Mine clearance teams need to find buried mines without sending people on to the ground. They now sweep by hand, slowly, within reach of the blast. They need a small all-terrain vehicle with a long sensor arm. It stays on cleared ground, works by remote control, and passes a metal detector and a ground radar closely over the strip beside and behind it. A driver also rides it to the site on a seat, over rough tracks, in rain and dust. If power or the radio link fails, vehicle and arm must stop and stay put.

The detector's search coil is a 280 mm ring, hung on an M8 plastic hinge bolt. Metal near it spoils the reading. The ground radar runs on 24 V.

The maker is a small fabrication and machine shop. It can't pay for injection moulds at this volume, and has no gear cutting or composite lay-up.

| Need | Target or limit |
|---|---|
| Volume | 5 a year |
| Cost of parts and labour, without sensors | about 40,000 euros each |
| Sensor payload at the arm's end | 5 kg |
| Reach from the arm's turning axis to the coil's middle, coil 50 mm over level ground | at least 2.8 m |
| Fan swept from one standing place | at least 240 degrees |
| Coil speed at 2.8 m reach | at least 0.8 m/s |
| Tilt of the coil to follow the ground, at 2.8 m reach | 25 degrees each way, lengthwise and sideways |
| Metal in the arm at 2.8 m reach, apart from sensors and their leads | none within 1.4 m of the coil |
| Vehicle width, arm stowed lengthwise | at most 1.3 m |
| Mass ready to work, without driver | at most 500 kg |
| Parking without power | holds on a 20 degree slope |
| Driver | 100 kg |

# The design

**Sweeping ground that the wheels never touch**

On the front rack, the arm would reach 1.5 m less far behind the vehicle, and its base would stand in the driver's view. Over the rear rack it sweeps both sides and the ground behind, while the wheels stay on the cleared lane.

The hard case is the 5 kg payload at full stretch. The vehicle must also hold itself on a slope when everything is dead.

**Keeping the drives off the arm**

A plain two-link arm needs a drive at its elbow. The bought parts of one such drive (motor, reducer, bearing, pulley) weigh 2.7 kg. At 1.3 m they add 2.7 × 9.81 × 1.3 = 34 N m to the shoulder, before any housing.

I choose a pantograph instead. A 1,300 mm lower link and a 580 mm crank are both driven at the shoulder. The upper and front links follow on three free pivots, and the forearm runs 2,160 mm from the lower elbow to the wrist.

I estimate 21 kg for front link, head and payload, and 8 kg each for lower and upper link. With the links level, the lower link's drive would hold 9.81 × (21 × 1.30 + 8 × 0.65 + 8 × 0.30) = 342 N m. The reducer I want is rated at 178.

So the upper link gets a tail with a 25 kg counterweight, 805 mm behind its pivot. That takes off 197 N m and leaves 145. The weight is useful mass: two 12 V batteries of 8.4 kg in series, in an aluminium box, supply the arm's 24 V.

The balance is a compromise between a loaded and an empty head. With the payload off, the crank's drive holds an estimated 135 N m, still to be tested.

**Three joints on one pattern**

Each base joint has a servo motor, a 5:1 toothed belt and a size 32 strain-wave reducer of 160:1, so 800:1 in all. At 30 degrees a second the motor turns at 4,000 rpm. The shoulder motors give 0.405 × 800 = 324 N m before losses, so the reducer sets their rating.

The yaw motor gives 142 N m before losses, and I rate that joint at 90. With the arm stretched out on a 20 degree slope, the imbalance asks at most 145 × sin 20° = 50 N m.

All three motors have spring-applied brakes. The shoulder brakes hold 0.6 × 800 = 480 N m. That covers a counterweight without its batteries, where the lower link needs about 280.

Yaw turns through 270 degrees, with a buffer 3 degrees beyond each end. The wires can therefore twist in a central tube, and no slip rings are needed.

**Links that weigh little and end without metal**

Apart from the forearm, the links are carbon-fibre tubes of 86 × 80 mm, bought cut. Even the drive's 360 N m peak gives only 360,000 / 15,700 = 23 MPa. Turned aluminium ends are bonded and screwed in. A damaged link is changed whole.

Carbon conducts, so below the elbow an aluminium adapter leads to a glass-fibre tube of 100 × 95 mm. The adapter ends 440 mm from the elbow, 1.72 m from the wrist.

Motors at the wrist would put metal beside the coil. They sit at the top of the front link, and two glass-fibre rods work a universal joint of acetal on laminate pins. Moving together, the rods pitch the head; opposed, they roll it. Each motor gives 3 N m. With the head pitched 45 degrees, 5 kg at the coil asks about 3.5 of the 6 N m that both give. But the radar aerial sits 245 mm ahead of the wrist, where each kilogram asks 2.4 N m. Its mass must be settled, and motors and brakes sized to it. Without brakes a tilted head could sag when power fails, so each motor has a spring-applied one of 0.02 N m. Through the 200:1 gears the two hold 2 × 0.02 × 200 = 8 N m.

In mid-stroke a rod's peak push is 5 N m / 35 mm = 143 N, and a bare rod of 2.66 m buckles at about 114 N. A guide near half its length cuts the free length to 1.43 m, which stands some 400 N. With its crank swung 70 degrees, a motor at peak could push with about 420 N, which is too much. So the controller must limit its current there, and the ends of the stroke are to be tested.

**A frame around bought running units**

Cost and volume decide the vehicle. Engine, final drives, half shafts, wishbones, dampers and wheels are bought as ATV spares. The frame is S355 square tube of 30 × 30 × 2 mm, sawn and welded.

Fenders and tank cover are 3 mm HDPE, vacuum formed. Injection moulding would need steel moulds that the shop can't pay for; forming tools are far simpler. Most flat parts are laser cut, and the odd-shaped belt cover is printed in nylon.

The arm stands on two cross beams of 50 × 20 × 3 mm. With the arm pointing back, the rear beam takes about 905 N at each post, 107 mm outside the rail. That is 42 MPa at rest, of the steel's 355, which leaves room for jolts.

Axle torque of 1,200 N m puts 8 kN on each row of final drive bolts, 150 mm apart, so those plates are 8 mm thick.

A driver's 1,000 N on the outer edge of a footwell, all on one outrigger, gives 1,000 × 410 / 1,870 = 219 MPa, against a yield of 355. Jolts over 1.6 times his weight would pass that, so the load on rough tracks has to be worked out.

**Stopping when the link is lost**

Four motors work steering, throttle, gears and brake. The brake is reversed: a spring applies it with 404 N, falling to 318 N as the pedal goes down, and the actuator with its holding magnet only keeps it off. The stop button cuts the ignition and opens a stop loop on each of the two controller boards, which cuts their drives. A board that loses its radio link cuts its drives too. Springs then close the rear wheels' brakes and the arm's five.

Limits in the controller aren't enough to protect a driver. So a seat switch lies in the arm's stop loop and opens when someone sits down. The controller then keeps the arm dead until it is switched on afresh.

A 20 degree slope asks 430 × 9.81 × sin 20° × 0.3175 = 458 N m at the wheels. I estimate that the spring gives 700.

**Cables, assembly and service**

The battery lead runs along tail and crank in a conduit. The arm loom follows the lower link, with slack at the shoulder and the lower elbow. The coil lead runs down the forearm on nylon ties; the radar leads leave it at a plastic mast and arch over to their aerial.

The frame is welded and painted, then takes power train, bodywork, suspension and racks. The arm base is built and run on the bench. The shoulder housings are lined up on the turntable and reamed with it for dowels. The links are bonded in jigs, and wrist, sensors, batteries and lids come last. The yaw belt's lid slides out sideways, so the belt can be set with the arm in place.

**Check against the brief**

- Volume: met; nothing needs an injection mould, and gears and composite tubes are bought.
- Cost: not costed; quotes have to be added up before release. Bought running units, formed panels and base drives that share shaft, pulleys and belt serve it.
- Payload 5 kg: not shown. It is 145 N m against 178, but a tenth more on the estimated 342 makes 179. Arm and counterweight must be weighed and matched.
- Reach: met, about 3.2 m with the lower link 1 degree above level.
- Fan: met at 3 m reach, 270 degrees. At 2.8 m the counterweight passes within a centimetre of the instruments on the handlebar, so the clearance there is to be tested, and the instruments lowered if they can touch.
- Coil speed: met by the drive's rating, 0.52 rad/s × 2.8 m = 1.47 m/s. Steadiness over the ground is to be tested.
- Coil tilt: met in travel, in each direction by itself, 30 degrees of roll, and some 40 of pitch from level at 2.8 m reach. The cranks' 70 degrees of swing limit both together. Whether the motors can hold the tilt depends on the radar aerial's mass.
- Metal near the coil: met, over 1.5 m at the worst pitch.
- Width: met without a driver, 1,148 mm over the rear tyres.
- Mass: to be tested. The budget is 395 kg; my part estimates add up to about 430.
- Slope: to be tested; 700 N m is an estimate. Riding by hand needs the brake strut out, and its spring with it. A parking lock, not in the model yet, must then hold 530 × 9.81 × sin 20° × 0.3175 = 565 N m with the driver.
- Rain and dust: to be tested. The electronics boxes have gaskets and grommets; how the counterweight keeps water out yet vents its batteries is still to be settled.
- Driver: missed with the arm stowed lengthwise, since its tail then crosses the driver's place. Riding needs the arm turned to the side, which takes more than 1.3 m of width. So the tail must unbolt and unplug close to the crank and travel apart from the arm; a rest for the arm, which then lacks its balance, and a place for the tail have to be worked out. The outriggers hold 100 kg at rest by calculation; rails, seat and footwell floor are to be tested.

The weak spots are my own trades. Balance is never exact, so the brakes matter. Nothing mechanical keeps forearm and counterweight off the vehicle; the controller must, and the seat switch protects only a driver who has sat down. Hard stops, and a lock-out for people nearby, must be added. The rod guide has to leave the rods' swing free, so it stops an inward bow only late. As 143 N is above a bare rod's 114, the rods must be stiffer.

The model that follows doesn't have the removable tail, the arm's rest, the tail's place, the parking lock, the links' hard stops, the lock-out or the stiffer rods yet, and it can't be released for building until they are in.

design.py (build123d, millimetres) builds the pieces and their assembly, and ends with product, the parts list, where each made piece names the folder of its shop programs. Its other words: bodies: what moves as one, the first standing still; joins: how the copies of a body hold; joints: a tree, each at 0 in the pose drawn; stops: copies that meet at the end of a range; loops: pins that close a linkage; couples: gears, screws, belts and cables; rolls: how it runs on the floor; springs: their two ends; order: each copy with the way it comes from, and how far; show: about six seconds of the product at work; along: threaded on before the wire is fixed; carries: the load of its use; yearly: how many are made in a year; spec: the ratings, loads, sizes and flows of such a product; drives: what moves each axis; tools: tool points with their payload; harnesses: wires and cables with their ends, holds and runs, cut to length; tolerances: datums, sizes and fits that matter, by piece. Part 1 of 6:

FILE: design.py
"""Demining robot: a remote-controlled ATV with a counterweighted pantograph arm."""

import math
from contextlib import contextmanager
from functools import cache

from build123d import *


# ---------------------------------------------------------------- vehicle: x to the right, y forward from the rear axle
TYRE_D, RIM_D, BEAD_D = 635, 330, 305
AXLE_Z = TYRE_D / 2
WHEELBASE = 1275
REAR_TYRE_W, FRONT_TYRE_W = 254, 203
REAR_RIM_W, FRONT_RIM_W = 210, 170
KING_PIN_X, REAR_OFFSET, FRONT_OFFSET, HUB_FACE = 400, 50, 55, 86
STUD_CIRCLE, STUD_PITCH, HUB_PILOT = 110, 1.25, 56  # 4/110 ATV wheel pattern: M10 x 1.25 studs, 60 degree nut seats

FRAME_TUBE, FRAME_WALL, FRAME_CORNER = 30, 2, 3
RAIL_X, LOWER_Z, UPPER_Z = 120, 262, 760
RAIL_IN, RAIL_OUT = RAIL_X - FRAME_TUBE / 2, RAIL_X + FRAME_TUBE / 2
BELLY_Z, FLOOR_Z, RAIL_TOP = LOWER_Z - FRAME_TUBE / 2, LOWER_Z + FRAME_TUBE / 2, UPPER_Z + FRAME_TUBE / 2
POST_LENGTH = UPPER_Z - LOWER_Z - FRAME_TUBE
LOWER_RAIL, UPPER_RAIL = (-165, 1560), (-245, 1560)
BRACE_LEAN, BRACE_Y = 12, 245
BEAM_HALF, BEAM_H = 330, 20
ARM_BEAM_HALF, ARM_BEAM_W, ARM_BEAM_WALL, ARM_BEAM_CORNER = 270, 50, 3, 4.5  # the two beams under the arm
OUTRIGGER, OUTRIGGER_Y, FOOT_SCREW_X = 385, (450, 720), (330, 490)
FOOT_BAR_X = (285, 390, 495)
PIVOT_X, PIVOT_Y, PIVOT_RISE, BALL_Z, EYE_W = 160, 150, 38, 90, 36  # wishbones
DAMPER_FOOT, DAMPER_TOP = (290, 460), (165, 752)  # x, z
DAMPER_LENGTH = math.dist(DAMPER_FOOT, DAMPER_TOP)
SPRING_D, SPRING_START, SPRING_LENGTH, SPRING_FREE = 72, 60, 205, 240  # still seated at full droop
FRONT_SPRING, REAR_SPRING = (10, 12), (11, 11)  # wire and coils: 36 and 60 N/mm carry the robot at its ride height
EYE_HALF, EYE_FLOAT = EYE_W / 2 - 0.1, 2  # one eye of a wishbone locates it; the other floats on its sleeve, as the brackets are welded
WISHBONE_SWING = (-15, 17)  # 61 mm of droop and 72 of bump
STEERING_ARM = (-20, -105)
STEM_ROOT, STEM_LEAN, STEM_D, STEM_LENGTH = (0, 1255, 445), 25, 22, 675
PITMAN_BALLS, BALL_STAND = [(-22, -95), (22, -95)], 20
STEM_PIN_Z = (-4, 257, 649)  # pitman, release pin and head
ENGINE_Y, ENGINE_FEET, FINAL_RATIO = 640, (70, 190), 3.67
DRIVE_FOOT_X, DRIVE_FOOT_Y, DRIVE_PLATE_T = 55, (-45, 105), 8  # the axle's 1200 N m put 8 kN on each row of bolts
LEVER, ACTUATOR, EYE_Z = 70, 230, 18  # brake and gear controls

RACK_TUBE, RACK_WALL, RACK_BEND = 20, 1.5, 60
REAR_RACK_Z, FRONT_RACK_Z, RACK_LIFT = 860, 915, 30
REAR_HOOP = [(0, -30), (255, -30), (300, 85), (465, 85), (465, -352)]
FRONT_HOOP = [(0, 1160), (440, 1160), (440, 1550)]
REAR_STRAP_Y, REAR_FOOT_X, REAR_STRAP_T = (-215, -70), 242, 10  # the feet stand close beside the bearers
FRONT_STRAP_Y, FRONT_FOOT_X, FRONT_STRAP_T = (1240, 1470), 290, 6
BEARER_X, RACK_BAR_X, BAR_D = 215, 350, 16
PANEL = 3  # wall of the formed bodywork
FENDER_HALF = 548
DECK_Z, DECK_T = FRONT_RACK_Z + RACK_TUBE / 2, 3
ENCLOSURE, ENCLOSURE_Y = (380, 296, 58), 1375
HITCH_Y, HITCH_Z = -240, 620

# ---------------------------------------------------------------- arm
YAW_Y, SHOULDER_Z = -185, 1160
YAW, LOWER_RISE, CRANK_RISE = -5, 17.5, 39
LOWER_LINK, CRANK, FOREARM, TAIL = 1300, 580, 2160, 700
LINK_OFFSET = 60  # each plane of links from the middle
TUBE_D, TUBE_BORE, GLASS_D, GLASS_BORE = 86, 80, 100, 95
GLUE_LINE, BOND = 0.2, 120
NECK_D, NECK, SOCKET_CIRCLE = 70, 22, 50
DRUM_D, DRUM_L, DRUM_SEAT, DRUM_GAP = 100, 111, 35, 1
HUB_D, HUB_L, HUB_SEAT = 110, 97, 42
CAP_CIRCLE, FERRULE_D, FERRULE_L = 86, 92, 55
BAND_W, BAND_T, BAND_EARS, BAND_EAR_T = 14, 4, 57, 8
PIVOT_BEARING, PIVOT_BEARING_Z = (25, 47, 12), (3, 85)  # 6005
SHAFT_BEARING, SHAFT_BEARING_Z = (20, 32, 7), (-45, -15)  # 6804, sealed
# Size 32 strain wave gears: a housed unit turns the arm, and a component set in the maker's own housing each shoulder
GEAR_SPIGOT, GEAR_BORE, GEAR_PILOT = 90, 84, 20
YAW_FLANGE, YAW_FLANGE_T, YAW_CIRCLE, YAW_BODY, YAW_LENGTH, YAW_OUTPUT_CIRCLE = 138, 12, 125, 113, 57, 55
SPLINE_D, SPLINE_T, SPLINE_CIRCLE, CUP_LENGTH, CUP_BOSS, CUP_CIRCLE = 110, 20, 100, 44, 52, 40
OUTPUT_BEARING, OUTPUT_BEARING_Z, OUTPUT_SEAL, HUB_NECK = (60, 90, 13), 47, (68, 80, 5), 7  # crossed rollers, and their lip seal
OUTPUT_FACE = OUTPUT_BEARING_Z + OUTPUT_BEARING[2]
BELT_PITCH, MOTOR_TEETH, INPUT_TEETH, BELT_CENTRES = 3, 16, 80, 125  # HTD 3M
MOTOR_FACE, WEB_FACE, PULLEY_Z, MOTOR_CIRCLE = -45, -49, -63, 32  # from the reducer's mounting face
HOUSING_R, HOUSING_H, HOUSING_L = 57, 176, 85
HOUSING_FACE = DRUM_GAP + HUB_L + HUB_NECK + OUTPUT_FACE
BASE, BASE_Z = (500, 314, 12), REAR_RACK_Z + RACK_TUBE / 2
TURNTABLE_T = 12
ARM_BOX, ARM_BOX_X = (146, 486, 98), -139
BOARD, BOARD_HOLES = (220, 110, 1.6), [(x, y) for x in (-105, 0, 105) for y in (-50, 50)]
BOARD_PLUGS = {"J1": (88, -38), **{f"J{k + 2}": (34 * k - 86, -40.75) for k in range(5)}, "J7": (99, -24), "J8": (90, 48), "J9": (100, 39),
               "J11": (76, -49), "J12": (102, -11)}
WEIGHT, WEIGHT_SHIFT, WEIGHT_WALL, WEIGHT_LID, WEIGHT_FLOOR = (210, 430, 210), 30, 8, 4, 6
ARM_BATTERY = (166, 175, 125)  # 12 V 26 Ah
ADAPTER_L, ADAPTER_SPIGOT = 233, 150
SADDLE_BASE, SADDLE_W, SADDLE_EARS, SADDLE_FEET = 51, 20, 54, 28
CAMERA_AT, GUIDE_AT, MAST_AT = 880, -683, -1400  # along their links
TRAY_SADDLES, MOTOR_SADDLE, WRIST_MOTOR = (130, 340), 440, (555, 71)
WRIST_T, WRIST_PLAY, CROSS_HALF = 12, 0.25, 17
FORK_HALF = CROSS_HALF + WRIST_PLAY + WRIST_T
BELL_HALF = FORK_HALF + WRIST_PLAY + WRIST_T
ROD_SIDE = BELL_HALF + WRIST_PLAY + WRIST_T / 2
BELL_PIVOT, ROD_ARM, LINK_ARM, FORK_L = (52, 53), 35, 45, 104
ROD_D, ROD_BORE, ROD_RISE, ROD_EYE_L, ROD_HEAD_L = 18, 14, BELL_PIVOT[1] + ROD_ARM, 60, 190
COIL_D, COIL_BORE, COIL_T, COIL_DROP, COIL_AHEAD = 280, 200, 24, 68, 20

PITCH = {3: 0.5, 4: 0.7, 5: 0.8, 6: 1.0, 8: 1.25, 10: 1.5, 12: 1.75}
CLEAR = {3: 3.4, 4: 4.5, 5: 5.5, 6: 6.6, 8: 9, 10: 11}
ADD, CUT, KEEP = Mode.ADD, Mode.SUBTRACT, Mode.INTERSECT
X, Y, Z = Vector(1, 0, 0), Vector(0, 1, 0), Vector(0, 0, 1)

PORTS = {
    "Engine": {"loom": ((-100, 110, 220), Z, "Deutsch 4"), "dash": ((40, 270, 170), Y, "Deutsch 6"),
               "GND": ((-55, -270, 170), -Y, "lead"), "VBAT": ((55, -270, 170), -Y, "lead"),
               "fuel": ((-25, -40, 372), Z, "fitting"), "hot": ((-45, 230, 345), Y, "spigot"), "cold": ((-70, 270, 130), Y, "spigot")},
    "Fuel tank": {"tap": ((-25, 665, 745), -Y, "fitting")},
    "Master cylinder": {"hose": ((-110, 0, -24), -X, "fitting")},
    **{f"{end} hub carrier": {"hose": ((45, 70, 0), -X, "fitting")} for end in ("Front", "Rear")},
    "Fuse box": {"in": ((33, 18, 24), X, "lead"), "loom": ((33, -20, 24), X, "XT60"), "charger": ((0, 40, 24), Y, "XT60"), "fan": ((0, -40, 24), -Y, "Superseal 2")},
    "Steering gearmotor": {"lead": ((-42, 0, -45), -X, "lead")},
    "Throttle servo": {"lead": ((-15, 0, 42), -X, "lead")},
    "Actuator body": {"lead": ((25, 52, 24), Y, "lead")},
    "Brake actuator": {"lead": ((25, 62, 24), Y, "lead")},
    "Radiator": {"lead": ((-40, -95, 610), -X, "lead"), "hot": ((78, -50, 690), -Y, "spigot"), "cold": ((-75, -50, 425), -Y, "spigot")},
    "Headlamp": {"lead": ((0, 0, 0), -Y, "Superseal 2")},
    "Tail lamp": {"lead": ((0, 0, 0), -Z, "Superseal 2")},
    "Seat": {"lead": ((-20, 5, 815), -Y, "M8 4")},
    "Lever pod": {"lead": ((45, 0, -175), -Z, "lead"), "hose": ((28, 0, -175), -Z, "fitting")},
    "Instrument pod": {"left": ((-80, 60, -15), -X, "lead"), "right": ((80, 60, -15), X, "lead"), "dash": ((45, 110, -20), Y, "lead"), "rider": ((20, 110, -20), Y, "lead")},
    "Deck radio": {"line": ((0, -85, 16), -Y, "M8 4"), "left": ((-25, 85, 16), Y, "SMA"), "right": ((25, 85, 16), Y, "SMA")},
    "Modem aerial": {"lead": ((0, 21, 14), Y, "lead")},
    "Whip aerial": {"lead": ((0, -18, 9), -Y, "lead")},
    "Stop button": {"lead": ((25, 0, 18), X, "lead")},
    "Charger": {"in": ((62, 0, 15), X, "XT60"), "out": ((40, -55, 15), -Y, "lead")},
    "Junction box": {"charge": ((16, 6, 26), X, "M12 power 4"), "arm": ((0, 0, 0), -Z, "lead"), "stop": ((16, -20, 12), X, "M8 3")},
    "Yaw motor": {"lead": ((20, 0, 36), X, "lead")},
    "Shoulder motor": {"lead": ((23, 0, 133), X, "lead")},
    "Wrist gearmotor": {"lead": ((18, 0, 0), X, "lead")},
    "Computer": {"near": ((20, -42, 30), Z, "SMA"), "far": ((20, 42, 30), Z, "SMA"), "camera": ((-35, -20, 30), Z, "USB-A"), "radar": ((-35, 10, 30), Z, "USB-A"),
                 "detector": ((-35, -42, 30), Z, "USB-A"), "host": ((-35, 42, 30), Z, "Micro-Fit 2x2")},
    "Stereo camera": {"lead": ((-22, -35, 0), -X, "lead")},
    "Detector controller": {"coil": ((-115, 0, -60), -X, "M12 4"), "data": ((115, 0, -105), X, "lead")},
    "Radar analyser": {"power": ((100, -45, -55), X, "M8 3"), "data": ((100, -20, -55), X, "M12 4"),
                       "left": ((-100, 45, -50), -X, "SMA"), "right": ((-100, 58, -50), -X, "SMA")},
    "Search coil": {"lead": ((COIL_AHEAD, -120, -COIL_DROP), Z, "lead")},
    "Radar aerial": {"lead": ((28, 0, 95), Z, "mould")},
}


# ================================================================ features shared by the pieces
def seat(origin, z=Z, x=None):
    """A place, by its origin and the way its z and x axes point."""
    return Plane(origin=origin, x_dir=x, z_dir=z).location


def ring(d, count, z=0, start=0):
    """Points on a bolt circle."""
    turns = [math.radians(start + 360 * k / count) for k in range(count)]
    return [(d / 2 * math.cos(a), d / 2 * math.sin(a), z) for a in turns]


def four(x, y, z=0, about=(0, 0)):
    """The corners of a rectangular hole pattern."""
    return [(about[0] + i * x, about[1] + j * y, z) for i in (-1, 1) for j in (-1, 1)]


def mirrored(half):
    """A run of corners, followed by its mirror image in x."""
    return [*half, *((-c[0], *c[1:]) for c in reversed(half))]


def outline(corners):
    """A sketch through corners (x, y) or (x, y, radius)."""
    with BuildSketch() as sketch:
        Polygon(*[c[:2] for c in corners], align=None)
        for x, y, radius in (c for c in corners if len(c) == 3):
            fillet(sketch.vertices().sort_by_distance((x, y, 0))[0], radius)
    return sketch.sketch


def lobes(*circles):
    """A sketch drawn taut round circles (x, y, radius), given anticlockwise."""
    touches = []
    for (x0, y0, r0), (x1, y1, r1) in zip(circles, circles[1:] + circles[:1]):
        a = math.atan2(y1 - y0, x1 - x0) - math.acos((r0 - r1) / math.hypot(x1 - x0, y1 - y0))
        touches += [(x0 + r0 * math.cos(a), y0 + r0 * math.sin(a)), (x1 + r1 * math.cos(a), y1 + r1 * math.sin(a))]
    with BuildSketch() as sketch:
        with BuildLine():
            for k in range(0, len(touches), 2):
                side = Line(touches[k], touches[k + 1])
                TangentArc(side @ 1, touches[(k + 2) % len(touches)], tangent=side % 1)
        make_face()
    return sketch.sketch


def prism(sketch, start, end, plane=Plane.XY, mode=ADD):
    """Extrudes a sketch between two offsets of a plane."""
    extrude(plane.offset(start) * sketch, end - start, dir=plane.z_dir, mode=mode)


def block(x, y, z, r=0, mode=ADD):
    """A box between limits, its upright corners rounded to r."""
    corners = [(x[0], y[0]), (x[1], y[0]), (x[1], y[1]), (x[0], y[1])]
    prism(outline([(*c, r) if r else c for c in corners]), *z, mode=mode)


def cushion(x, y, z, r):
    """A box between limits with all its edges rounded."""
    box = Solid.make_box(x[1] - x[0], y[1] - y[0], z[1] - z[0], Plane((x[0], y[0], z[0])))
    add(box.fillet(r, box.edges()))


def rod(d, start, end, mode=ADD):
    """A cylinder between two points; plain numbers are heights on the z axis."""
    a, b = (Vector(0, 0, p) if isinstance(p, (int, float)) else Vector(p) for p in (start, end))
    add(Solid.make_cylinder(d / 2, (b - a).length, Plane(a, z_dir=b - a)), mode=mode)


def hexagon(across, start, end, plane=Plane.XY, mode=ADD):
    with BuildSketch() as sketch:
        RegularPolygon(across / 2, 6, major_radius=False)
    prism(sketch.sketch, start, end, plane, mode)


def turned(profile, plane=Plane.XY, mode=ADD):
    """Revolves a profile of (diameter, z) or (diameter, z, radius) about the plane's z axis."""
    section = outline([(c[0] / 2, *c[1:]) for c in profile])
    revolve(plane * (Plane.XZ * section), Axis(plane.origin, plane.z_dir), mode=mode)


def holes(d, mouths, depth, way=-Z):
    add([Solid.make_cylinder(d / 2, depth, Plane(p, z_dir=way)) for p in mouths], mode=CUT)


def blind_taps(d, mouths, depth, way=-Z):
    """Blind threads, with the tap drill two and a half pitches deeper."""
    holes(d, mouths, depth, way)
    holes(round(d - PITCH[d], 1), mouths, depth + 2.5 * PITCH[d], way)


SOCKET_D, SOCKET_H = {"lead": 7, "mould": 14, "XT60": 18, "SMA": 7, "Superseal": 9, "M8": 10, "M12": 14, "USB-A": 17, "Deutsch": 24, "Micro-Fit": 12,
                      "fitting": 11, "spigot": 26}, 3


def sockets(ports):
    """A bought unit's sockets, lead outlets and hose fittings: (place, way out, kind) by name."""
    for at, out, kind in ports.values():
        rod(SOCKET_D[kind.split()[0]], Vector(at) - out * 1.5, Vector(at) + out * SOCKET_H)


def folded(path, t, r):
    """The section of a bent sheet: one face follows the path, the metal lies to its left, inside radius r."""
    points = [Vector(p) for p in path]
    ways = [(b - a).normalized() for a, b in zip(points, points[1:])]
    near, far = [], []
    for p, before, after in zip(points, ways[:1] + ways, ways + ways[-1:]):
        q = p + Z.cross(before + after) * (t / (1 + before.dot(after)))
        turn = before.cross(after).Z
        radii = ((), ()) if abs(turn) < 1e-6 else ((r + t,), (r,)) if turn > 0 else ((r,), (r + t,))
        near.append((p.X, p.Y, *radii[0]))
        far.append((q.X, q.Y, *radii[1]))
    return outline(near + far[::-1])


def pan(length, width, height, t=2):
    """A sheet tray with four walls folded up, corner to corner."""
    for across, along, plane in ((length / 2, width / 2, Plane.XZ), (width / 2, length / 2, Plane.YZ)):
        prism(folded([(-across, height), (-across, 0), (across, 0), (across, height)], t, t), 3 * t - along, along - 3 * t, plane)
        for side in (-1, 1):
            wall = [(side * across, 3 * t), (side * (across - t), 3 * t), (side * (across - t), height), (side * across, height)]
            prism(outline(wall), t + 0.3 - along, along - t - 0.3, plane)


def box_tube(start, end, plane, h=FRAME_TUBE, w=FRAME_TUBE, wall=FRAME_WALL, corner=FRAME_CORNER):
    with BuildSketch() as section:
        RectangleRounded(w, h, corner)
        RectangleRounded(w - 2 * wall, h - 2 * wall, corner - wall, mode=CUT)
    prism(section.sketch, start, end, plane)


def bent_tube(points, d, wall, radius):
    with BuildLine() as path:
        corners, at = [Vector(p) for p in points], Vector(points[0])
        for a, b, c in zip(corners, corners[1:], corners[2:]):
            into, out = (b - a).normalized(), (c - b).normalized()
            back = radius * math.tan(math.radians(into.get_angle(out)) / 2)
            Line(at, b - into * back)
            at = b + out * back
            TangentArc(b - into * back, at, tangent=into)
        Line(at, corners[-1])
    with BuildSketch(Plane(corners[0], z_dir=corners[1] - corners[0])) as section:
        Circle(d / 2)
        if wall:
            Circle(d / 2 - wall, mode=CUT)
    sweep(section.sketch, path.wire())


def faired(rows):
    """A fine net over a few sections; corners are rounded along each section, and from one to the next."""

    def rounded(run):
        for _ in range(3):
            cuts = [a * f + b * (1 - f) for a, b in zip(run, run[1:]) for f in (0.75, 0.25)]
            run = [run[0], *cuts[1:-1], run[-1]]
        steps = (0, 0.25, 0.5, 0.75)
        return [*(run[0] + (run[1] - run[0]) * f for f in steps), *run[1:-1], *(run[-1] + (run[-2] - run[-1]) * f for f in steps[::-1])]

    net = [[Vector(p) for p in row] for row in rows]
    for _ in range(2):
        net = [list(column) for column in zip(*map(rounded, net))]
    return net


def surface(net):
    return Face.make_surface_from_array_of_points(net, tol=0.1, min_deg=3, max_deg=3)


def panel(net):
    """The formed sheet that lies on a tool's surface."""

    def lifted(i, j):
        along = net[min(i + 1, len(net) - 1)][j] - net[max(i - 1, 0)][j]
        across = net[i][min(j + 1, len(net[0]) - 1)] - net[i][max(j - 1, 0)]
        normal = along.cross(across).normalized()
        return net[i][j] + normal * math.copysign(PANEL, normal.Z)

    inner, outer = surface(net), surface([[lifted(i, j) for j in range(len(net[0]))] for i in range(len(net))])
    rim = [Face.make_surface_from_curves(a, b) for a, b in zip(inner.edges(), outer.edges())]
    add(Solid(Shell([inner, outer, *rim])), clean=False)


def both_sides(rows, place=Location()):
    """The sections of a right half and their mirror images, in the coordinates of a place."""
    whole = [[(-x, y, z) for x, y, z in row] for row in rows[:0:-1]] + rows
    return [[Plane(place).to_local_coords(Vector(p)) for p in row] for row in whole]


# ================================================================ standard parts
HEADS = {  # across, high
    "ISO4762": {3: (5.5, 3), 4: (7, 4), 5: (8.5, 5), 6: (10, 6), 8: (13, 8), 10: (16, 10)},
    "ISO7380": {3: (5.7, 1.65), 4: (7.6, 2.2), 5: (9.5, 2.75), 6: (10.5, 3.3)},
    "ISO4017": {8: (13, 5.3), 10: (16, 6.4)},
}
NUTS = {5: (8, 4.7, 6.2), 6: (10, 5.2, 7), 8: (13, 6.8, 9.2), 10: (16, 8.4, 11.4)}  # across, hexagon, overall


@cache
def make_screw(standard, d, length):
    across, high = HEADS[standard][d]
    with BuildPart() as screw:
        rod(d, -length, 0)
        if standard == "ISO4017":
            hexagon(across, 0, high)
        else:
            crown = across * (0.55 if standard == "ISO7380" else 0.9)
            turned([(0, 0), (across, 0), (across, high * (0.3 if standard == "ISO7380" else 0.9)), (crown, high), (0, high)])
            hexagon(0.7 * d, high / 2, high, mode=CUT)
    return screw.part


@cache
def make_nut(d):
    across, high, overall = NUTS[d]
    with BuildPart() as nut:
        hexagon(across, 0, high)
        rod(0.9 * across, high, overall)
        rod(d, 0, overall, CUT)
    return nut.part


@cache
def make_sleeve(bore, d, length):
    """Bearing rings, plain spacers and cut lengths of composite tube."""
    with BuildPart() as sleeve:
        turned([(bore, 0), (d, 0), (d, length), (bore, length)])
    return sleeve.part


@cache
def make_shoulder_screw(length):
    with BuildPart() as screw:  # ISO 7379, 8 mm shoulder on M6
        turned([(0, 5.5), (13, 5.5), (13, 0), (7.96, 0), (7.96, -length), (6, -length), (6, -length - 9), (0, -length - 9)])
        hexagon(4, 2.5, 5.5, mode=CUT)
    return screw.part


def make_dowel(d, length):
    with BuildPart() as pin:
        rod(d, 0, length)
    return pin.part


def make_stud(d, length):
    with BuildPart() as stud:
        rod(d, -length, 0)
    return stud.part


TIE_T, TIE_W, TIE_NECK = 1.2, 4.8, 1.5


def make_tube_tie(d, bundle, crossed):
    """A double-loop cable tie: one loop round a tube on the z axis, the other at +x round a bundle that follows or crosses it."""
    centre, along = X * ((d + bundle) / 2 + TIE_NECK), Y if crossed else Z
    with BuildPart() as tie:
        for grown, mode in ((2 * TIE_T, ADD), (0, CUT)):
            rod(d + grown, -TIE_W / 2, TIE_W / 2, mode)
            rod(bundle + grown, centre - along * TIE_W / 2, centre + along * TIE_W / 2, mode)
    return tie.part


def make_round_plug():
    with BuildPart() as plug:  # the ribs of this plug and the next are left off
        turned([(0, -12), (BUMPER_D - 4, -12), (BUMPER_D - 4, 0), (BUMPER_D, 0), (BUMPER_D, 3, 2), (0, 3)])
    return plug.part


def make_square_plug(h, w=FRAME_TUBE, wall=FRAME_WALL, corner=FRAME_CORNER):
    x, y = w / 2, h / 2
    with BuildPart() as plug:
        block((-x, x), (-y, y), (0, 3), corner)
        block((wall - x, x - wall), (wall - y, y - wall), (-12, 0), corner - wall)
    return plug.part


def make_lip_seal(shaft, d, width):
    with BuildPart() as seal:  # DIN 3760 A
        turned([(d - 3, 0), (d, 0), (d, width), (shaft + 1.6, width), (shaft, 1.2), (shaft, 0.6), (shaft + 2, 0.6), (shaft + 3.4, width - 1.2), (d - 3, width - 1.2)])
    return seal.part


def make_tie_mount():
    with BuildPart() as mount:  # the bundle lies along x
        block((-9.5, 9.5), (-9.5, 9.5), (0, 1.5), 2)
        block((-5, 5), (-3, 3), (1.5, 4.5))
        block((-2.6, 2.6), (-3, 3), (1.5, 3.3), mode=CUT)
    return mount.part


def make_grommet():
    with BuildPart() as grommet:  # for a 25 mm hole in 2 mm sheet; the membrane that closes on the bundle is left off
        turned([(21, -4), (25, -4), (27, -2), (25, -2), (25, 0), (30, 0), (30, 2.5), (21, 2.5)])
    return grommet.part


# ================================================================ frame
TANK_SCREW_Y, COVER_SCREW_Y = (690, 950), (540, 660)
RIVET_NUT_D, RIVET_NUT_L, LID_NUT_D, LID_NUT_L = 7, 11, 6.1, 8  # flush rivet nuts M5 and M4, drawn without the bulge that setting gives them


def make_lower_rail():
    with BuildPart() as rail:
        box_tube(*LOWER_RAIL, Plane.ZX)
    return rail.part


def make_upper_rail():
    with BuildPart() as rail:
        box_tube(*UPPER_RAIL, Plane.ZX)
        holes(RIVET_NUT_D, [(0, y, FRAME_TUBE / 2) for y in TANK_SCREW_Y], FRAME_WALL)
        for side in (-1, 1):
            holes(RIVET_NUT_D, [(side * FRAME_TUBE / 2, y, 0) for y in COVER_SCREW_Y], FRAME_WALL, X * -side)
    return rail.part


def make_frame_post():
    with BuildPart() as post:
        box_tube(0, POST_LENGTH, Plane.XY)
    return post.part


def make_frame_brace():
    with BuildPart() as brace:
        box_tube(-POST_LENGTH, POST_LENGTH, Plane.XY)
        Box(100, 400, POST_LENGTH, rotation=(-BRACE_LEAN, 0, 0), mode=KEEP)
    return brace.part


def make_cross_tube():
    with BuildPart() as tube:
        box_tube(-RAIL_IN, RAIL_IN, Plane.YZ)
    return tube.part


def make_outrigger():
    with BuildPart() as tube:
        box_tube(RAIL_OUT, RAIL_OUT + OUTRIGGER, Plane.YZ)
        holes(RIVET_NUT_D, [(x, 0, FRAME_TUBE / 2) for x in FOOT_SCREW_X], FRAME_WALL)
    return tube.part


def make_rack_beam():
    with BuildPart() as beam:
        box_tube(-BEAM_HALF, BEAM_HALF, Plane.YZ, BEAM_H)
    return beam.part


def make_arm_beam():
    with BuildPart() as beam:
        box_tube(-ARM_BEAM_HALF, ARM_BEAM_HALF, Plane.YZ, BEAM_H, ARM_BEAM_W, ARM_BEAM_WALL, ARM_BEAM_CORNER)
    return beam.part


def make_foot_bar():
    """Between the outriggers; three carry each footwell's floor."""
    with BuildPart() as bar:
        box_tube(OUTRIGGER_Y[0] + FRAME_TUBE / 2, OUTRIGGER_Y[1] - FRAME_TUBE / 2, Plane.ZX)
    return bar.part


def rack_post(rack_z):
    high = rack_z - RACK_LIFT - PANEL - RAIL_TOP - BEAM_H
    with BuildPart() as post:
        turned([(0, 0), (25, 0), (25, high), (16, high), (16, high + PANEL), (0, high + PANEL)])  # the spigot passes the fender, so that the bolt clamps metal
        blind_taps(8, [(0, 0, high + PANEL)], 15)
    return post.part


def make_rear_rack_post():
    return rack_post(REAR_RACK_Z)


def make_front_rack_post():
    return rack_post(FRONT_RACK_Z)


def make_seat_rest():
    with BuildPart() as rest:
        rod(25, 0, SEAT_Z - PANEL - RAIL_TOP)
    return rest.part


def pivot_channel(reach, start, end, pivots):
    """A channel with its back on x = 0 and bolt holes through both flanges."""
    half = EYE_W / 2 + 3
    with BuildPart() as channel:
        prism(folded([(reach + 15, half), (0, half), (0, -half), (reach + 15, -half)], 3, 3), start, end)
        holes(10.5, [(reach, half, z) for z in pivots], 2 * half, -Y)
    return channel.part


def make_wishbone_bracket():
    return pivot_channel(PIVOT_X - RAIL_OUT, -BALL_Z - 18, BALL_Z + 18, (-BALL_Z, BALL_Z))


def make_damper_bracket():
    return pivot_channel(DAMPER_TOP[0] - RAIL_OUT, -17, 18, (0,))


def drive_feet(z):
    return [(x, y, z) for x in (-DRIVE_FOOT_X, DRIVE_FOOT_X) for y in DRIVE_FOOT_Y]


def make_drive_plate():
    with BuildPart() as plate:
        block((-RAIL_X, RAIL_X), (-95, 155), (-DRIVE_PLATE_T, 0), 10)
        holes(CLEAR[8], drive_feet(0), DRIVE_PLATE_T)
    return plate.part


def make_engine_plate():
    with BuildPart() as plate:
        block((-RAIL_X, RAIL_X), (-250, 250), (-4, 0), 10)
        holes(CLEAR[10], four(*ENGINE_FEET), 4)
        holes(90, [(0, y, 0) for y in (-120, 0, 120)], 4)
    return plate.part


BATTERY, BATTERY_AT, BATTERY_STUD_X = (150, 87, 145), (0, 225, 403), 88  # YTX14 size
SILENCER_FEET = [(x, -100) for x in (-30, 30)]


def make_battery_tray():
    with BuildPart() as tray:
        block((-100, 100), (-85, 50), (-3, 0), 8)
        holes(6, [(x, 0, 0) for x in (-BATTERY_STUD_X, BATTERY_STUD_X)], 3)
    return tray.part


def make_battery_rim():
    x, y = BATTERY[0] / 2 + 0.4, BATTERY[1] / 2 + 0.4
    with BuildPart() as rim:
        block((-x - 6, x + 6), (-y - 6, y + 6), (0, 5), 8)
        block((-x, x), (-y, y), (0, 5), 3, CUT)
    return rim.part


def make_battery_bar():
    with BuildPart() as bar:
        block((-100, 100), (-10, 10), (0, 3), 4)
        holes(CLEAR[6], [(x, 0, 3) for x in (-BATTERY_STUD_X, BATTERY_STUD_X)], 3)
    return bar.part


FUSE_BOX_AT, FUSE_BOX_SCREWS = (RAIL_OUT + 6, 187, 560), [(x, -x, 7) for x in (-39, 39)]


def make_fuse_box_plate():
    with BuildPart() as plate:
        block((-48, 48), (-48, 48), (-6, 0), 6)
        holes(5, FUSE_BOX_SCREWS, 13)
    return plate.part


HITCH_SHELF_Z, HITCH_BOLTS = 560, [(x, 515) for x in (-20, 80)]


def make_hitch_shelf():
    with BuildPart() as shelf:
        prism(folded([(-80, HITCH_SHELF_Z), (HITCH_Y + 12, HITCH_SHELF_Z), (HITCH_Y + 12, 495)], 5, 6), -100, 100, Plane.YZ)
        holes(CLEAR[8], [(x, HITCH_Y + 12, z) for x, z in HITCH_BOLTS], 5, Y)
        holes(CLEAR[8], [(*p, HITCH_SHELF_Z) for p in SILENCER_FEET], 5)
    return shelf.part


def make_lower_stem_plate():
    with BuildPart() as plate:
        prism(outline(mirrored([(46, -28, 20), (70, 195, 6)])), 0, 5)
        rod(25, 0, 5, CUT)
    return plate.part


def make_upper_stem_plate():
    with BuildPart() as plate:
        block((-55, 55), (-48, 90), (0, 5), 8)
        rod(36, 0, 5, CUT)
        holes(CLEAR[6], four(32, 32, 5), 5)
    return plate.part


GRILLE_Y, RADIATOR_Z, LAMP_AT = UPPER_RAIL[1], 555, (280, 735)
LAMP_SCREWS, RADIATOR_SCREWS = mirrored([(LAMP_AT[0] + x, LAMP_AT[1]) for x in (-50, 50)]), [(x, z) for x in (-80, 80) for z in (420, 690)]


def make_grille():
    with BuildPart() as grille:
        prism(outline(mirrored([(128, 290, 8), (128, 620, 30), (360, 690, 15), (360, 772, 15)])), -2, 0, Plane.XZ)
        with BuildSketch(Plane.XZ):
            with Locations((0, RADIATOR_Z)):  # three quarters of the radiator's face lie open
                with GridLocations(0, 31, 1, 8):
                    RectangleRounded(190, 27, 5)
                with GridLocations(0, 276, 1, 2):
                    RectangleRounded(132, 24, 5)
        extrude(amount=-2, mode=CUT)
        holes(CLEAR[6], [(x, 0, z) for x, z in LAMP_SCREWS + RADIATOR_SCREWS], 2, Y)
        holes(14, [(x, 0, z) for x, z in mirrored([LAMP_AT])], 2, Y)
    return grille.part


BUMPER_D, BUMPER_Y = 25, 1670
BUMPER_HOOP = [(0, GRILLE_Y + 2, 660), (0, BUMPER_Y, 660), (0, BUMPER_Y, 330), (0, GRILLE_Y + 2, 330)]
BUMPER_BAR = mirrored([(360, -70, 0), (220, 0, 0)])


def make_bumper_hoop():
    with BuildPart() as hoop:
        bent_tube(BUMPER_HOOP, BUMPER_D, 2, RACK_BEND)
    return hoop.part


def make_bumper_bar():
    with BuildPart() as bar:
        bent_tube(BUMPER_BAR, BUMPER_D, 2, RACK_BEND)
    return bar.part


# ================================================================ power train, bought
# The engine's origin lies on its output shaft. Splines are drawn as hexagons
SUMP = BELLY_Z - AXLE_Z
SHIFT_AT, THROTTLE_AT, SHIFT_T = (-150, -170, 100), (-45, -20, 330), 10
SHIFT_SCREWS, SERVO_SCREWS = [(x, 25, SHIFT_T) for x in (-110, -210)], [(0, y, 4) for y in (-48, 24)]
SHIFT_PADS = [(SHIFT_AT[0], SHIFT_AT[1] - x, SHIFT_AT[2] + y) for x, y, _ in SHIFT_SCREWS]
SERVO_PADS = [(*THROTTLE_AT[:2], THROTTLE_AT[2] + y) for _, y, _ in SERVO_SCREWS]


def make_engine():
    with BuildPart() as engine:
        block((-95, 95), (-220, 220), (SUMP, 0), 25)
        cushion((-150, 130), (-270, 270), (-32, 220), 30)  # crankcase and range gearbox
        prism(lobes((-130, 110, 125), (130, 95, 100)), 120, 195, Plane.YZ)  # belt case
        for y, z, d in ((-130, 110, 200), (130, 95, 160)):
            turned([(0, 190), (d, 190), (d - 40, 215, 10), (0, 215)], Plane((0, y, z), z_dir=X))
        turned([(0, 140), (150, 140), (135, 205, 15), (0, 205)], Plane((0, 170, 60), z_dir=-X))  # alternator
        for z in range(215, 305, 15):
            block((-72, 72), (68, 222), (z, z + 8), 25)
        block((-60, 60), (80, 210), (210, 320), 25)  # cylinder
        cushion((-80, 85), (55, 230), (305, 385), 20)  # head
        rod(48, (-15, -125, 330), (-15, 60, 330))
        block((-45, 15), (-55, 15), (270, 372), 6)  # carburettor
        cushion((-100, 10), (-290, -100), (250, 385), 20)  # air box
        rod(30.1, (0, -280, 0), (0, 280, 0), CUT)
        holes(10, four(*ENGINE_FEET, SUMP), 22, Z)
        holes(14.1, [SHIFT_AT], 31, X)
        holes(6, SHIFT_PADS, 14, X)
        holes(8.1, [THROTTLE_AT], 41, X)
        holes(18.2, [Vector(THROTTLE_AT) + X * 5.9], 3.2, X)
        holes(4, SERVO_PADS, 10, X)
        holes(34, [(55, 55, 340)], 20, Y)  # exhaust port
        sockets(PORTS["Engine"])
    return engine.part


def make_transmission_output():
    with BuildPart() as shaft:
        rod(30, (0, -275, 0), (0, 275, 0))
        hexagon(22, -305, 305, Plane.ZX)
    return shaft.part


def propeller_shaft(length):
    with BuildPart() as shaft:
        turned([(0, 0), (42, 0), (42, 45), (28, 55), (28, length - 55), (42, length - 45), (42, length), (0, length)], Plane.ZX)
        for start in (0, length - 31):
            hexagon(22, start, start + 31, Plane.ZX, CUT)
    return shaft.part


def make_rear_propeller_shaft():
    return propeller_shaft(ENGINE_Y - 400)


def make_front_propeller_shaft():
    return propeller_shaft(WHEELBASE - ENGINE_Y - 400)


def make_final_drive():
    with BuildPart() as case:
        turned([(50.1, -95), (80, -95), (96, -60), (136, -45), (136, 45), (96, 60), (80, 95), (50.1, 95)], Plane.YZ)
        turned([(0, 40), (84, 40), (66, 120), (0, 120)], Plane.ZX)
        block((-70, 70), (DRIVE_FOOT_Y[0] - 14, DRIVE_FOOT_Y[1] + 14), (SUMP, -30), 12)
        rod(120, (-38, 0, 0), (38, 0, 0), CUT)
        for side in (-1, 1):
            rod(68.1, (side * 59.9, 0, 0), (side * 72.1, 0, 0), CUT)
        rod(30.1, (0, 20, 0), (0, 120, 0), CUT)
        rod(50.1, (0, 79.9, 0), (0, 92.1, 0), CUT)
        holes(8, drive_feet(SUMP), 20, Z)
    return case.part


def make_drive_pinion():
    with BuildPart() as pinion:
        turned([(0, 36), (20, 36), (30, 56), (30, 80), (50, 80), (50, 92), (30, 92), (30, 125), (0, 125)], Plane.ZX)
        hexagon(22, 125, 155, Plane.ZX)
    return pinion.part


JOURNAL = [(50, 60), (68, 60), (68, 72), (50, 72), (50, 98), (0, 98)]


def crown_wheel():
    turned([*((d, -x) for d, x in JOURNAL[::-1]), (50, -28), (112, -28), (112, -15.3), (72, -10.3), (50, -10.3), *JOURNAL], Plane.YZ)


def make_rear_crown_wheel():
    with BuildPart() as wheel:
        crown_wheel()
        hexagon(22, -98, 98, Plane.YZ, CUT)
    return wheel.part


def make_front_crown_wheel():
    """With the case of the differential, in which the two side gears turn."""
    with BuildPart() as wheel:
        crown_wheel()
        turned([(0, -98), (34.1, -98), (34.1, -22.1), (42.1, -22.1), (42.1, 22.1), (34.1, 22.1), (34.1, 98), (0, 98)], Plane.YZ, CUT)
        rod(12.1, -25, 25, CUT)
    return wheel.part


def make_differential_pinion():
    with BuildPart() as pinion:
        rod(12, -24, 24)
        rod(24, 6, 17)
        rod(16, -19.3, -12)
    return pinion.part


def make_front_side_gear():
    with BuildPart() as gear:
        turned([(0, 12.1), (42, 12.1), (42, 22), (34, 22), (34, 98), (0, 98)], Plane.YZ)
        hexagon(22, 30, 98, Plane.YZ, CUT)
    return gear.part


# ---------------------------------------------------------------- a corner of the vehicle: origin where king pin and axle cross, x outward
INNER_JOINT, SLEEVE_L, SPLINE_L = 128 - KING_PIN_X, 150, 200


def yoke(plane, way):
    for side in (-26, 18):
        prism(outline([(-10 * way, -10, 9), (30 * way, -10), (30 * way, 10), (-10 * way, 10, 9)]), side, side + 8, plane)
    prism(outline([(22 * way, -10), (30 * way, -10), (30 * way, 10), (22 * way, 10)]), -26, 26, plane)
    rod(12.06, plane.z_dir * -26, plane.z_dir * 26, CUT)


def make_inner_yoke():
    with BuildPart() as end:
        yoke(Plane.XZ, -1)
        hexagon(22, -65, -30, Plane.YZ)
    return end.part


def make_half_shaft_sleeve():
    with BuildPart() as sleeve:
        yoke(Plane.XY, 1)
        turned([(0, 30), (20, 30), (32, 40), (32, SLEEVE_L), (0, SLEEVE_L)], Plane.YZ)
        hexagon(20.1, 50, SLEEVE_L, Plane.YZ, CUT)
    return sleeve.part


def make_half_shaft():
    with BuildPart() as shaft:
        yoke(Plane.XY, -1)
        hexagon(20, -SPLINE_L, -30, Plane.YZ)
    return shaft.part


def make_joint_spider():
    with BuildPart() as spider:
        cushion((-8, 8), (-9, 9), (-9, 9), 2)
        for way in (Y, Z):
            rod(12, way * -26, way * 26)
            rod(13.5, way * -17.9, way * 17.9)
    return spider.part


def make_stub_axle():
    with BuildPart() as stub:
        yoke(Plane.XZ, 1)
        hexagon(22, 30, 100, Plane.YZ)
        rod(16, (100, 0, 0), (118, 0, 0))
    return stub.part


def make_axle_nut():
    with BuildPart() as nut:
        hexagon(27, 0, 14)
        rod(38, 0, 3)
        rod(16, 0, 14, CUT)
    return nut.part


def hub_carrier(steered):
    with BuildPart() as carrier:
        prism(outline([(-18, 58), (38, 58, 10), (38, -58, 10), (-18, -58), (-18, -75), (60, -75, 25), (60, 75, 25), (-18, 75)]), -18, 18, Plane.XZ)
        rod(76, (33, 0, 0), (72, 0, 0))
        cushion((45, 72), (30, 98), (-35, 35), 8)  # brake caliper
        sockets(PORTS["Front hub carrier"])
        if steered:
            prism(lobes((*STEERING_ARM, 13), (45, -75, 11)), -6, 6)
            block((34, 56), (-75, -25), (-6, 6))
            holes(10.1, [(*STEERING_ARM, 6)], 12)
        for side in (-1, 1):
            if steered:
                rod(10.1, side * 58, side * 75, CUT)
            else:
                block((-13, 13), (-EYE_HALF, EYE_HALF), sorted((side * 75, side * (BALL_Z + 13))))
                holes(PIVOT_SLEEVE_D + 0.1, [(0, EYE_W / 2, side * BALL_Z)], EYE_W, -Y)
        rod(40.1, (30, 0, 0), (72, 0, 0), CUT)
    return carrier.part


def make_front_hub_carrier():
    return hub_carrier(True)


def make_rear_hub_carrier():
    return hub_carrier(False)


def make_wheel_hub():
    with BuildPart() as hub:
        turned([(0, 30), (40, 30), (40, 72.2), (180, 72.2), (180, 76), (136, 76), (136, HUB_FACE), (HUB_PILOT, HUB_FACE), (HUB_PILOT, 99), (HUB_PILOT - 2, 100), (0, 100)], Plane.YZ)
        for y, z, _ in ring(STUD_CIRCLE, 4, start=45):
            rod(10, (HUB_FACE, y, z), (HUB_FACE + 20, y, z))
        hexagon(22, 30, 100, Plane.YZ, CUT)
    return hub.part


BALL_D, STUD_NUT, PIVOT_SLEEVE_D = 24, BALL_Z - 58, 16


def make_pivot_sleeve():
    """The pivot bolt clamps it in the bracket, and the bush of a wishbone, hub carrier or damper turns on it."""
    return make_sleeve(10.2, PIVOT_SLEEVE_D, EYE_W)


def make_ball_stud():
    with BuildPart() as stud:
        Sphere(BALL_D / 2)
        rod(13, 75 - BALL_Z, 0)
        rod(10, -STUD_NUT - 13, 0)
    return stud.part


def wishbone(steered, upper):
    """Origin in the outer joint: a ball at the front, a bolt at the rear."""
    inner, away = PIVOT_X - KING_PIN_X, 1 if upper else -1
    lug_x, lug_z = DAMPER_FOOT[0] - KING_PIN_X, DAMPER_FOOT[1] - AXLE_Z - BALL_Z
    cranked = steered and upper  # to pass the rim on full lock and full droop
    bridge = -3 if cranked else 20
    with BuildPart() as arm:
        if steered:
            rod(44, -6 * away, 16 * away)
        else:
            block((-60, 14), (-EYE_W / 2 - 3, EYE_W / 2 + 3), (-14, 14))
            block((-28, 14), (-EYE_W / 2, EYE_W / 2), (-14, 14), mode=CUT)
            holes(10.2, [(0, EYE_W, 0)], 2 * EYE_W, -Y)
        for side in (-1, 1):
            leg = [(-12, side * 9, 5 * away) if steered else (-40, side * 9, 0), *[(-88, side * 62, -9)] * cranked, (inner + 35, side * PIVOT_Y, PIVOT_RISE)]
            for start, bend in zip(leg, leg[1:]):
                rod(20, start, bend)
                with Locations(bend):
                    Sphere(11.5)
            rod(19, (inner + 35, side * PIVOT_Y, PIVOT_RISE), (inner, side * PIVOT_Y, PIVOT_RISE))
            half = EYE_HALF if side < 0 else EYE_HALF - EYE_FLOAT
            rod(30, (inner, side * PIVOT_Y - half, PIVOT_RISE), (inner, side * PIVOT_Y + half, PIVOT_RISE))
        if upper:
            block((lug_x - 16, lug_x + 16), (-78, 78), (bridge, bridge + 6))
            for y in (-EYE_W / 2 - 3, EYE_W / 2):
                block((lug_x - 15, lug_x + 15), (y, y + 3), (bridge + 4, lug_z + 14))
            holes(10.2, [(lug_x, 30, lug_z)], 60, -Y)
        holes(PIVOT_SLEEVE_D + 0.1, [(inner, 200, PIVOT_RISE)], 400, -Y)
        if steered:
            Sphere(BALL_D / 2 + 0.05, mode=CUT)
    return arm.part


def make_front_lower_wishbone():
    return wishbone(True, False)


def make_front_upper_wishbone():
    return wishbone(True, True)


def make_rear_lower_wishbone():
    return wishbone(False, False)


def make_rear_upper_wishbone():
    return wishbone(False, True)


def damper_stroke(swing):
    """How much longer the damper is with the wishbones swung up by an angle."""
    pivot = Vector(PIVOT_X, AXLE_Z + PIVOT_RISE + BALL_Z)
    return (pivot + (Vector(DAMPER_FOOT) - pivot).rotate(Axis.Z, swing) - Vector(DAMPER_TOP)).length - DAMPER_LENGTH


REBOUND, BUMP = map(damper_stroke, WISHBONE_SWING)
PISTON, SPRING_TOP = (125, 140), SPRING_START + SPRING_LENGTH


def damper_eye(z):
    half = EYE_W / 2 - 0.3  # play for the folded bracket
    rod(30, (0, -half, z), (0, half, z))
    holes(PIVOT_SLEEVE_D + 0.1, [(0, EYE_W / 2, z)], EYE_W, -Y)


def make_damper():
    with BuildPart() as damper:
        turned([(0, 10), (20, 10), (20, 30), (40, 36), (40, SPRING_START - 5), (SPRING_D + 2, SPRING_START - 5), (SPRING_D + 2, SPRING_START), (46, SPRING_START), (46, 190),
                (14.1, 190), (14.1, PISTON[1] + REBOUND), (36.1, PISTON[1] + REBOUND), (36.1, PISTON[0] + BUMP), (0, PISTON[0] + BUMP)])
        damper_eye(0)
    return damper.part


def make_damper_rod():
    with BuildPart() as ram:
        turned([(0, PISTON[0]), (36, PISTON[0]), (36, PISTON[1]), (14, PISTON[1]), (14, SPRING_TOP + 5), (36, SPRING_TOP + 5), (36, SPRING_TOP + 14), (20, SPRING_TOP + 20),
                (20, DAMPER_LENGTH - 10), (0, DAMPER_LENGTH - 10)])
        damper_eye(DAMPER_LENGTH)
    return ram.part


def make_damper_collar():
    with BuildPart() as collar:
        turned([(14.2, SPRING_TOP), (SPRING_D + 2, SPRING_TOP), (SPRING_D + 2, SPRING_TOP + 5), (14.2, SPRING_TOP + 5)])
        block((0, SPRING_D), (-7.1, 7.1), (SPRING_TOP, SPRING_TOP + 5), mode=CUT)
    return collar.part


def make_front_suspension_spring():
    return make_sleeve(SPRING_D - 2 * FRONT_SPRING[0], SPRING_D, SPRING_LENGTH)


def make_rear_suspension_spring():
    return make_sleeve(SPRING_D - 2 * REAR_SPRING[0], SPRING_D, SPRING_LENGTH)


DISC_T, NUT_SEAT = 4, [(12, -3), (12 + 6 * math.tan(math.radians(30)), 0)]


def make_wheel_nut():
    with BuildPart() as nut:
        turned([(0, -3), *NUT_SEAT, (NUT_SEAT[1][0], 1), (0, 1)])
        hexagon(17, 1, 13)
        rod(10, -3, 13, CUT)
    return nut.part


def rim(width, offset):
    """Axis z, outward; origin in the middle of the tyre."""
    w, disc = width / 2, HUB_FACE - offset
    with BuildPart() as wheel:
        turned([(RIM_D, -w), (RIM_D, 5 - w), (BEAD_D, 8 - w), (BEAD_D, w - 8), (RIM_D, w - 5), (RIM_D, w, 2), (314, w, 3), (298, w - 7, 4), (296, w - 22, 4),
                (278, w - 27, 4), (272, disc + 12, 5), (236, disc + 8, 10), (170, disc + 18, 10), (142, disc + DISC_T), (HUB_PILOT + 0.1, disc + DISC_T),
                (HUB_PILOT + 0.1, disc), (144, disc), (172, disc + 13), (236, disc + 3), (298, disc + 3), (298, 4 - w), (314, -w)])
        with BuildSketch(Plane.XY.offset(disc)):
            with PolarLocations(104, 4):
                SlotOverall(52, 24, rotation=90)
        extrude(amount=20, mode=CUT)
        for stud in ring(STUD_CIRCLE, 4, disc + DISC_T, 45):
            turned([(0, -DISC_T), (NUT_SEAT[0][0], -DISC_T), *NUT_SEAT, (0, 0)], Plane(stud), CUT)
    return wheel.part


def make_rear_rim():
    return rim(REAR_RIM_W, REAR_OFFSET)


def make_front_rim():
    return rim(FRONT_RIM_W, FRONT_OFFSET)


LUG_H, LUG_PITCHES = 16, 16


def tyre(width, rim_width):
    w, bead, crown = width / 2 - 6, rim_width / 2, TYRE_D / 2 - LUG_H
    wall = [(RIM_D / 2, bead - 5), (195, w - 5), (235, w - 3), (274, 0.8 * w), (crown - 6, 0.42 * w)]
    top = TYRE_D / 2 - 0.4
    tread = [(235, w - 6), (260, w + 3), (292, 0.88 * w), (top - 6, 0.5 * w), (top, 0.16 * w)]
    lugs = []
    for angle, root, plan in (  # one pitch of the chevron tread, on one side
        (-2, crown - 14, [(-14, -8), (8, -12), (22, 0.2 * w), (38, 0.4 * w), (12, 0.46 * w), (-6, 0.22 * w)]),
        (-5, 250, [(-16, 0.52 * w), (10, 0.57 * w), (16, w + 10), (-12, w + 10)]),
        (6, 264, [(-16, 0.6 * w), (10, 0.55 * w), (16, w + 10), (-8, w + 10)]),
    ):
        with BuildPart() as lug:
            prism(outline(plan), root, 330, Plane.YZ)
            prism(outline(tread + [(r, -z) for r, z in reversed(tread)]), -40, 40, Plane.XZ, KEEP)
        lugs.append(Rot(0, 0, angle) * lug.part)
    with BuildPart() as cover:
        with BuildSketch(Plane.XZ):
            with BuildLine():
                Spline(*wall, (crown, 0), *((r, -z) for r, z in reversed(wall)))
                Polyline(wall[0], (BEAD_D / 2, bead - 8), (BEAD_D / 2, bead - 22), (230, w - 16), (crown - 16, 0),
                         (230, 16 - w), (BEAD_D / 2, 22 - bead), (BEAD_D / 2, 8 - bead), (RIM_D / 2, 5 - bead))
            make_face()
        revolve()
        add([Rot(0, 0, 180 * k / LUG_PITCHES) * Rot(180 * (k % 2), 0, 0) * lug for k in range(2 * LUG_PITCHES) for lug in lugs])
    return cover.part


def make_rear_tyre():
    return tyre(REAR_TYRE_W, REAR_RIM_W)


def make_front_tyre():
    return tyre(FRONT_TYRE_W, FRONT_RIM_W)


# ================================================================ steering
STEM = Pos(*STEM_ROOT) * Rot(STEM_LEAN, 0, 0)
STEM_FOOT, STEM_TOP = -14, STEM_LENGTH - 14
TIE_INNER = (STEM * Pos(*PITMAN_BALLS[1], STEM_FOOT + 12 + BALL_STAND)).position
TIE_OUTER = Vector(KING_PIN_X + STEERING_ARM[0], WHEELBASE + STEERING_ARM[1], AXLE_Z + 6 + BALL_STAND)
TIE_LENGTH = (TIE_OUTER - TIE_INNER).length
BAR_AT = (STEM * Pos(0, 0, STEM_TOP + 17)).position

HANDLEBAR = mirrored([(385, -235, 58), (240, -112, 66), (150, -45, 62), (85, 0, 0)])
CLAMP_X, CLAMP_SCREW = 40, 18
LOCK, TONGUE, LOCK_PIN_D, LOCK_PIN_R = 30, (10, 56), 16, 45  # at full lock the pitman arm's tongue meets a pin
LOCK_PIN_TURN = LOCK + math.degrees(math.asin((TONGUE[0] + LOCK_PIN_D / 2) / LOCK_PIN_R))


def make_steering_stem():
    with BuildPart() as stem:
        turned([(14, STEM_FOOT), (STEM_D, STEM_FOOT), (STEM_D, STEM_TOP), (14, STEM_TOP)])
        holes(6.1, [(STEM_D / 2, 0, z) for z in STEM_PIN_Z[:2]], STEM_D, -X)
        holes(6.1, [(0, STEM_D / 2, STEM_PIN_Z[2])], STEM_D, -Y)
    return stem.part


def make_stem_bush():
    with BuildPart() as bush:
        turned([(22.2, -3.8), (24.2, -3.8), (25.09, -2.5), (25.09, 5), (36, 5), (36, 16), (23.2, 16), (22.2, 15.5)])
    return bush.part


def make_stem_collar():
    with BuildPart() as collar:  # carries the stem on its bush; its own screw across the slit is left off
        turned([(STEM_D, 0), (42, 0), (42, 15), (STEM_D, 15)])
        block((0, 22), (-0.8, 0.8), (0, 15), mode=CUT)
    return collar.part


def make_pitman_arm():
    with BuildPart() as arm:
        prism(outline(mirrored([(36, -108, 10), (36, -80, 10), (20, -22, 12), (20, 12, 10), (TONGUE[0], 30, 10), (*TONGUE, 4)])), 0, 20)
        block((-50, 50), (-120, -24), (12, 20), mode=CUT)
        rod(22.1, 0, 20, CUT)
        holes(10.1, [(*p, 12) for p in PITMAN_BALLS], 12)
        holes(6.1, [(20, 0, 10)], 40, -X)
    return arm.part


def make_lock_pin():
    with BuildPart() as pin:
        rod(LOCK_PIN_D, 0, 16)
    return pin.part


def make_rod_end_ball():
    with BuildPart() as ball:
        Sphere(11)
        rod(13, -BALL_STAND, 14)
        rod(10.1, -BALL_STAND, 14, CUT)
    return ball.part


def make_tie_rod():
    with BuildPart() as tie:
        rod(10, (13, 0, 0), (TIE_LENGTH - 13, 0, 0))
        for x in (0, TIE_LENGTH):
            rod(31, (x, 0, -3.5), (x, 0, 3.5))
            with Locations((x, 0, 0)):
                Sphere(11.05, mode=CUT)
    return tie.part


def make_steering_gearmotor():
    with BuildPart() as case:
        block((-42, 42), (-42, 42), (-60, 0), 10)
        rod(44, (48, -50, -30), (48, 38, -30))
        rod(58, (48, -165, -32), (48, -50, -32))
        rod(34.1, -60, 0, CUT)
        holes(6, four(32, 32), 14)
        sockets(PORTS["Steering gearmotor"])
    return case.part


def make_steering_output():
    with BuildPart() as sleeve:
        turned([(22.1, -76), (34, -76), (34, 0), (22.1, 0)])
        for side in (-1, 1):
            block(sorted((side * 15, side * 20)), (-20, 20), (-76, -60.5), mode=CUT)
        holes(6.1, [(17, 0, -68)], 34, -X)
    return sleeve.part


def make_stem_head():
    with BuildPart() as head:
        block((-50, 50), (-26, 26), (-24, 16.5))
        block((-30, 30), (-30, 30), (0, 17), mode=CUT)
        rod(STEM_D, (-50, 0, 17), (50, 0, 17), CUT)
        rod(22.1, -24, 0, CUT)
        blind_taps(6, four(CLAMP_X, CLAMP_SCREW, 16.5), 20)
        holes(6.1, [(0, 26, -12)], 52, -Y)
    return head.part


def make_handlebar_clamp():
    with BuildPart() as clamp:
        prism(outline(mirrored([(26, 0.5), (26, 17, 2)])), -10, 10)
        rod(STEM_D, -10, 10, CUT)
        holes(CLEAR[6], [(x, 17, 0) for x in (-CLAMP_SCREW, CLAMP_SCREW)], 17, -Y)
    return clamp.part


def make_handlebar():
    with BuildPart() as bar:
        bent_tube(HANDLEBAR, STEM_D, 2, RACK_BEND)
    return bar.part
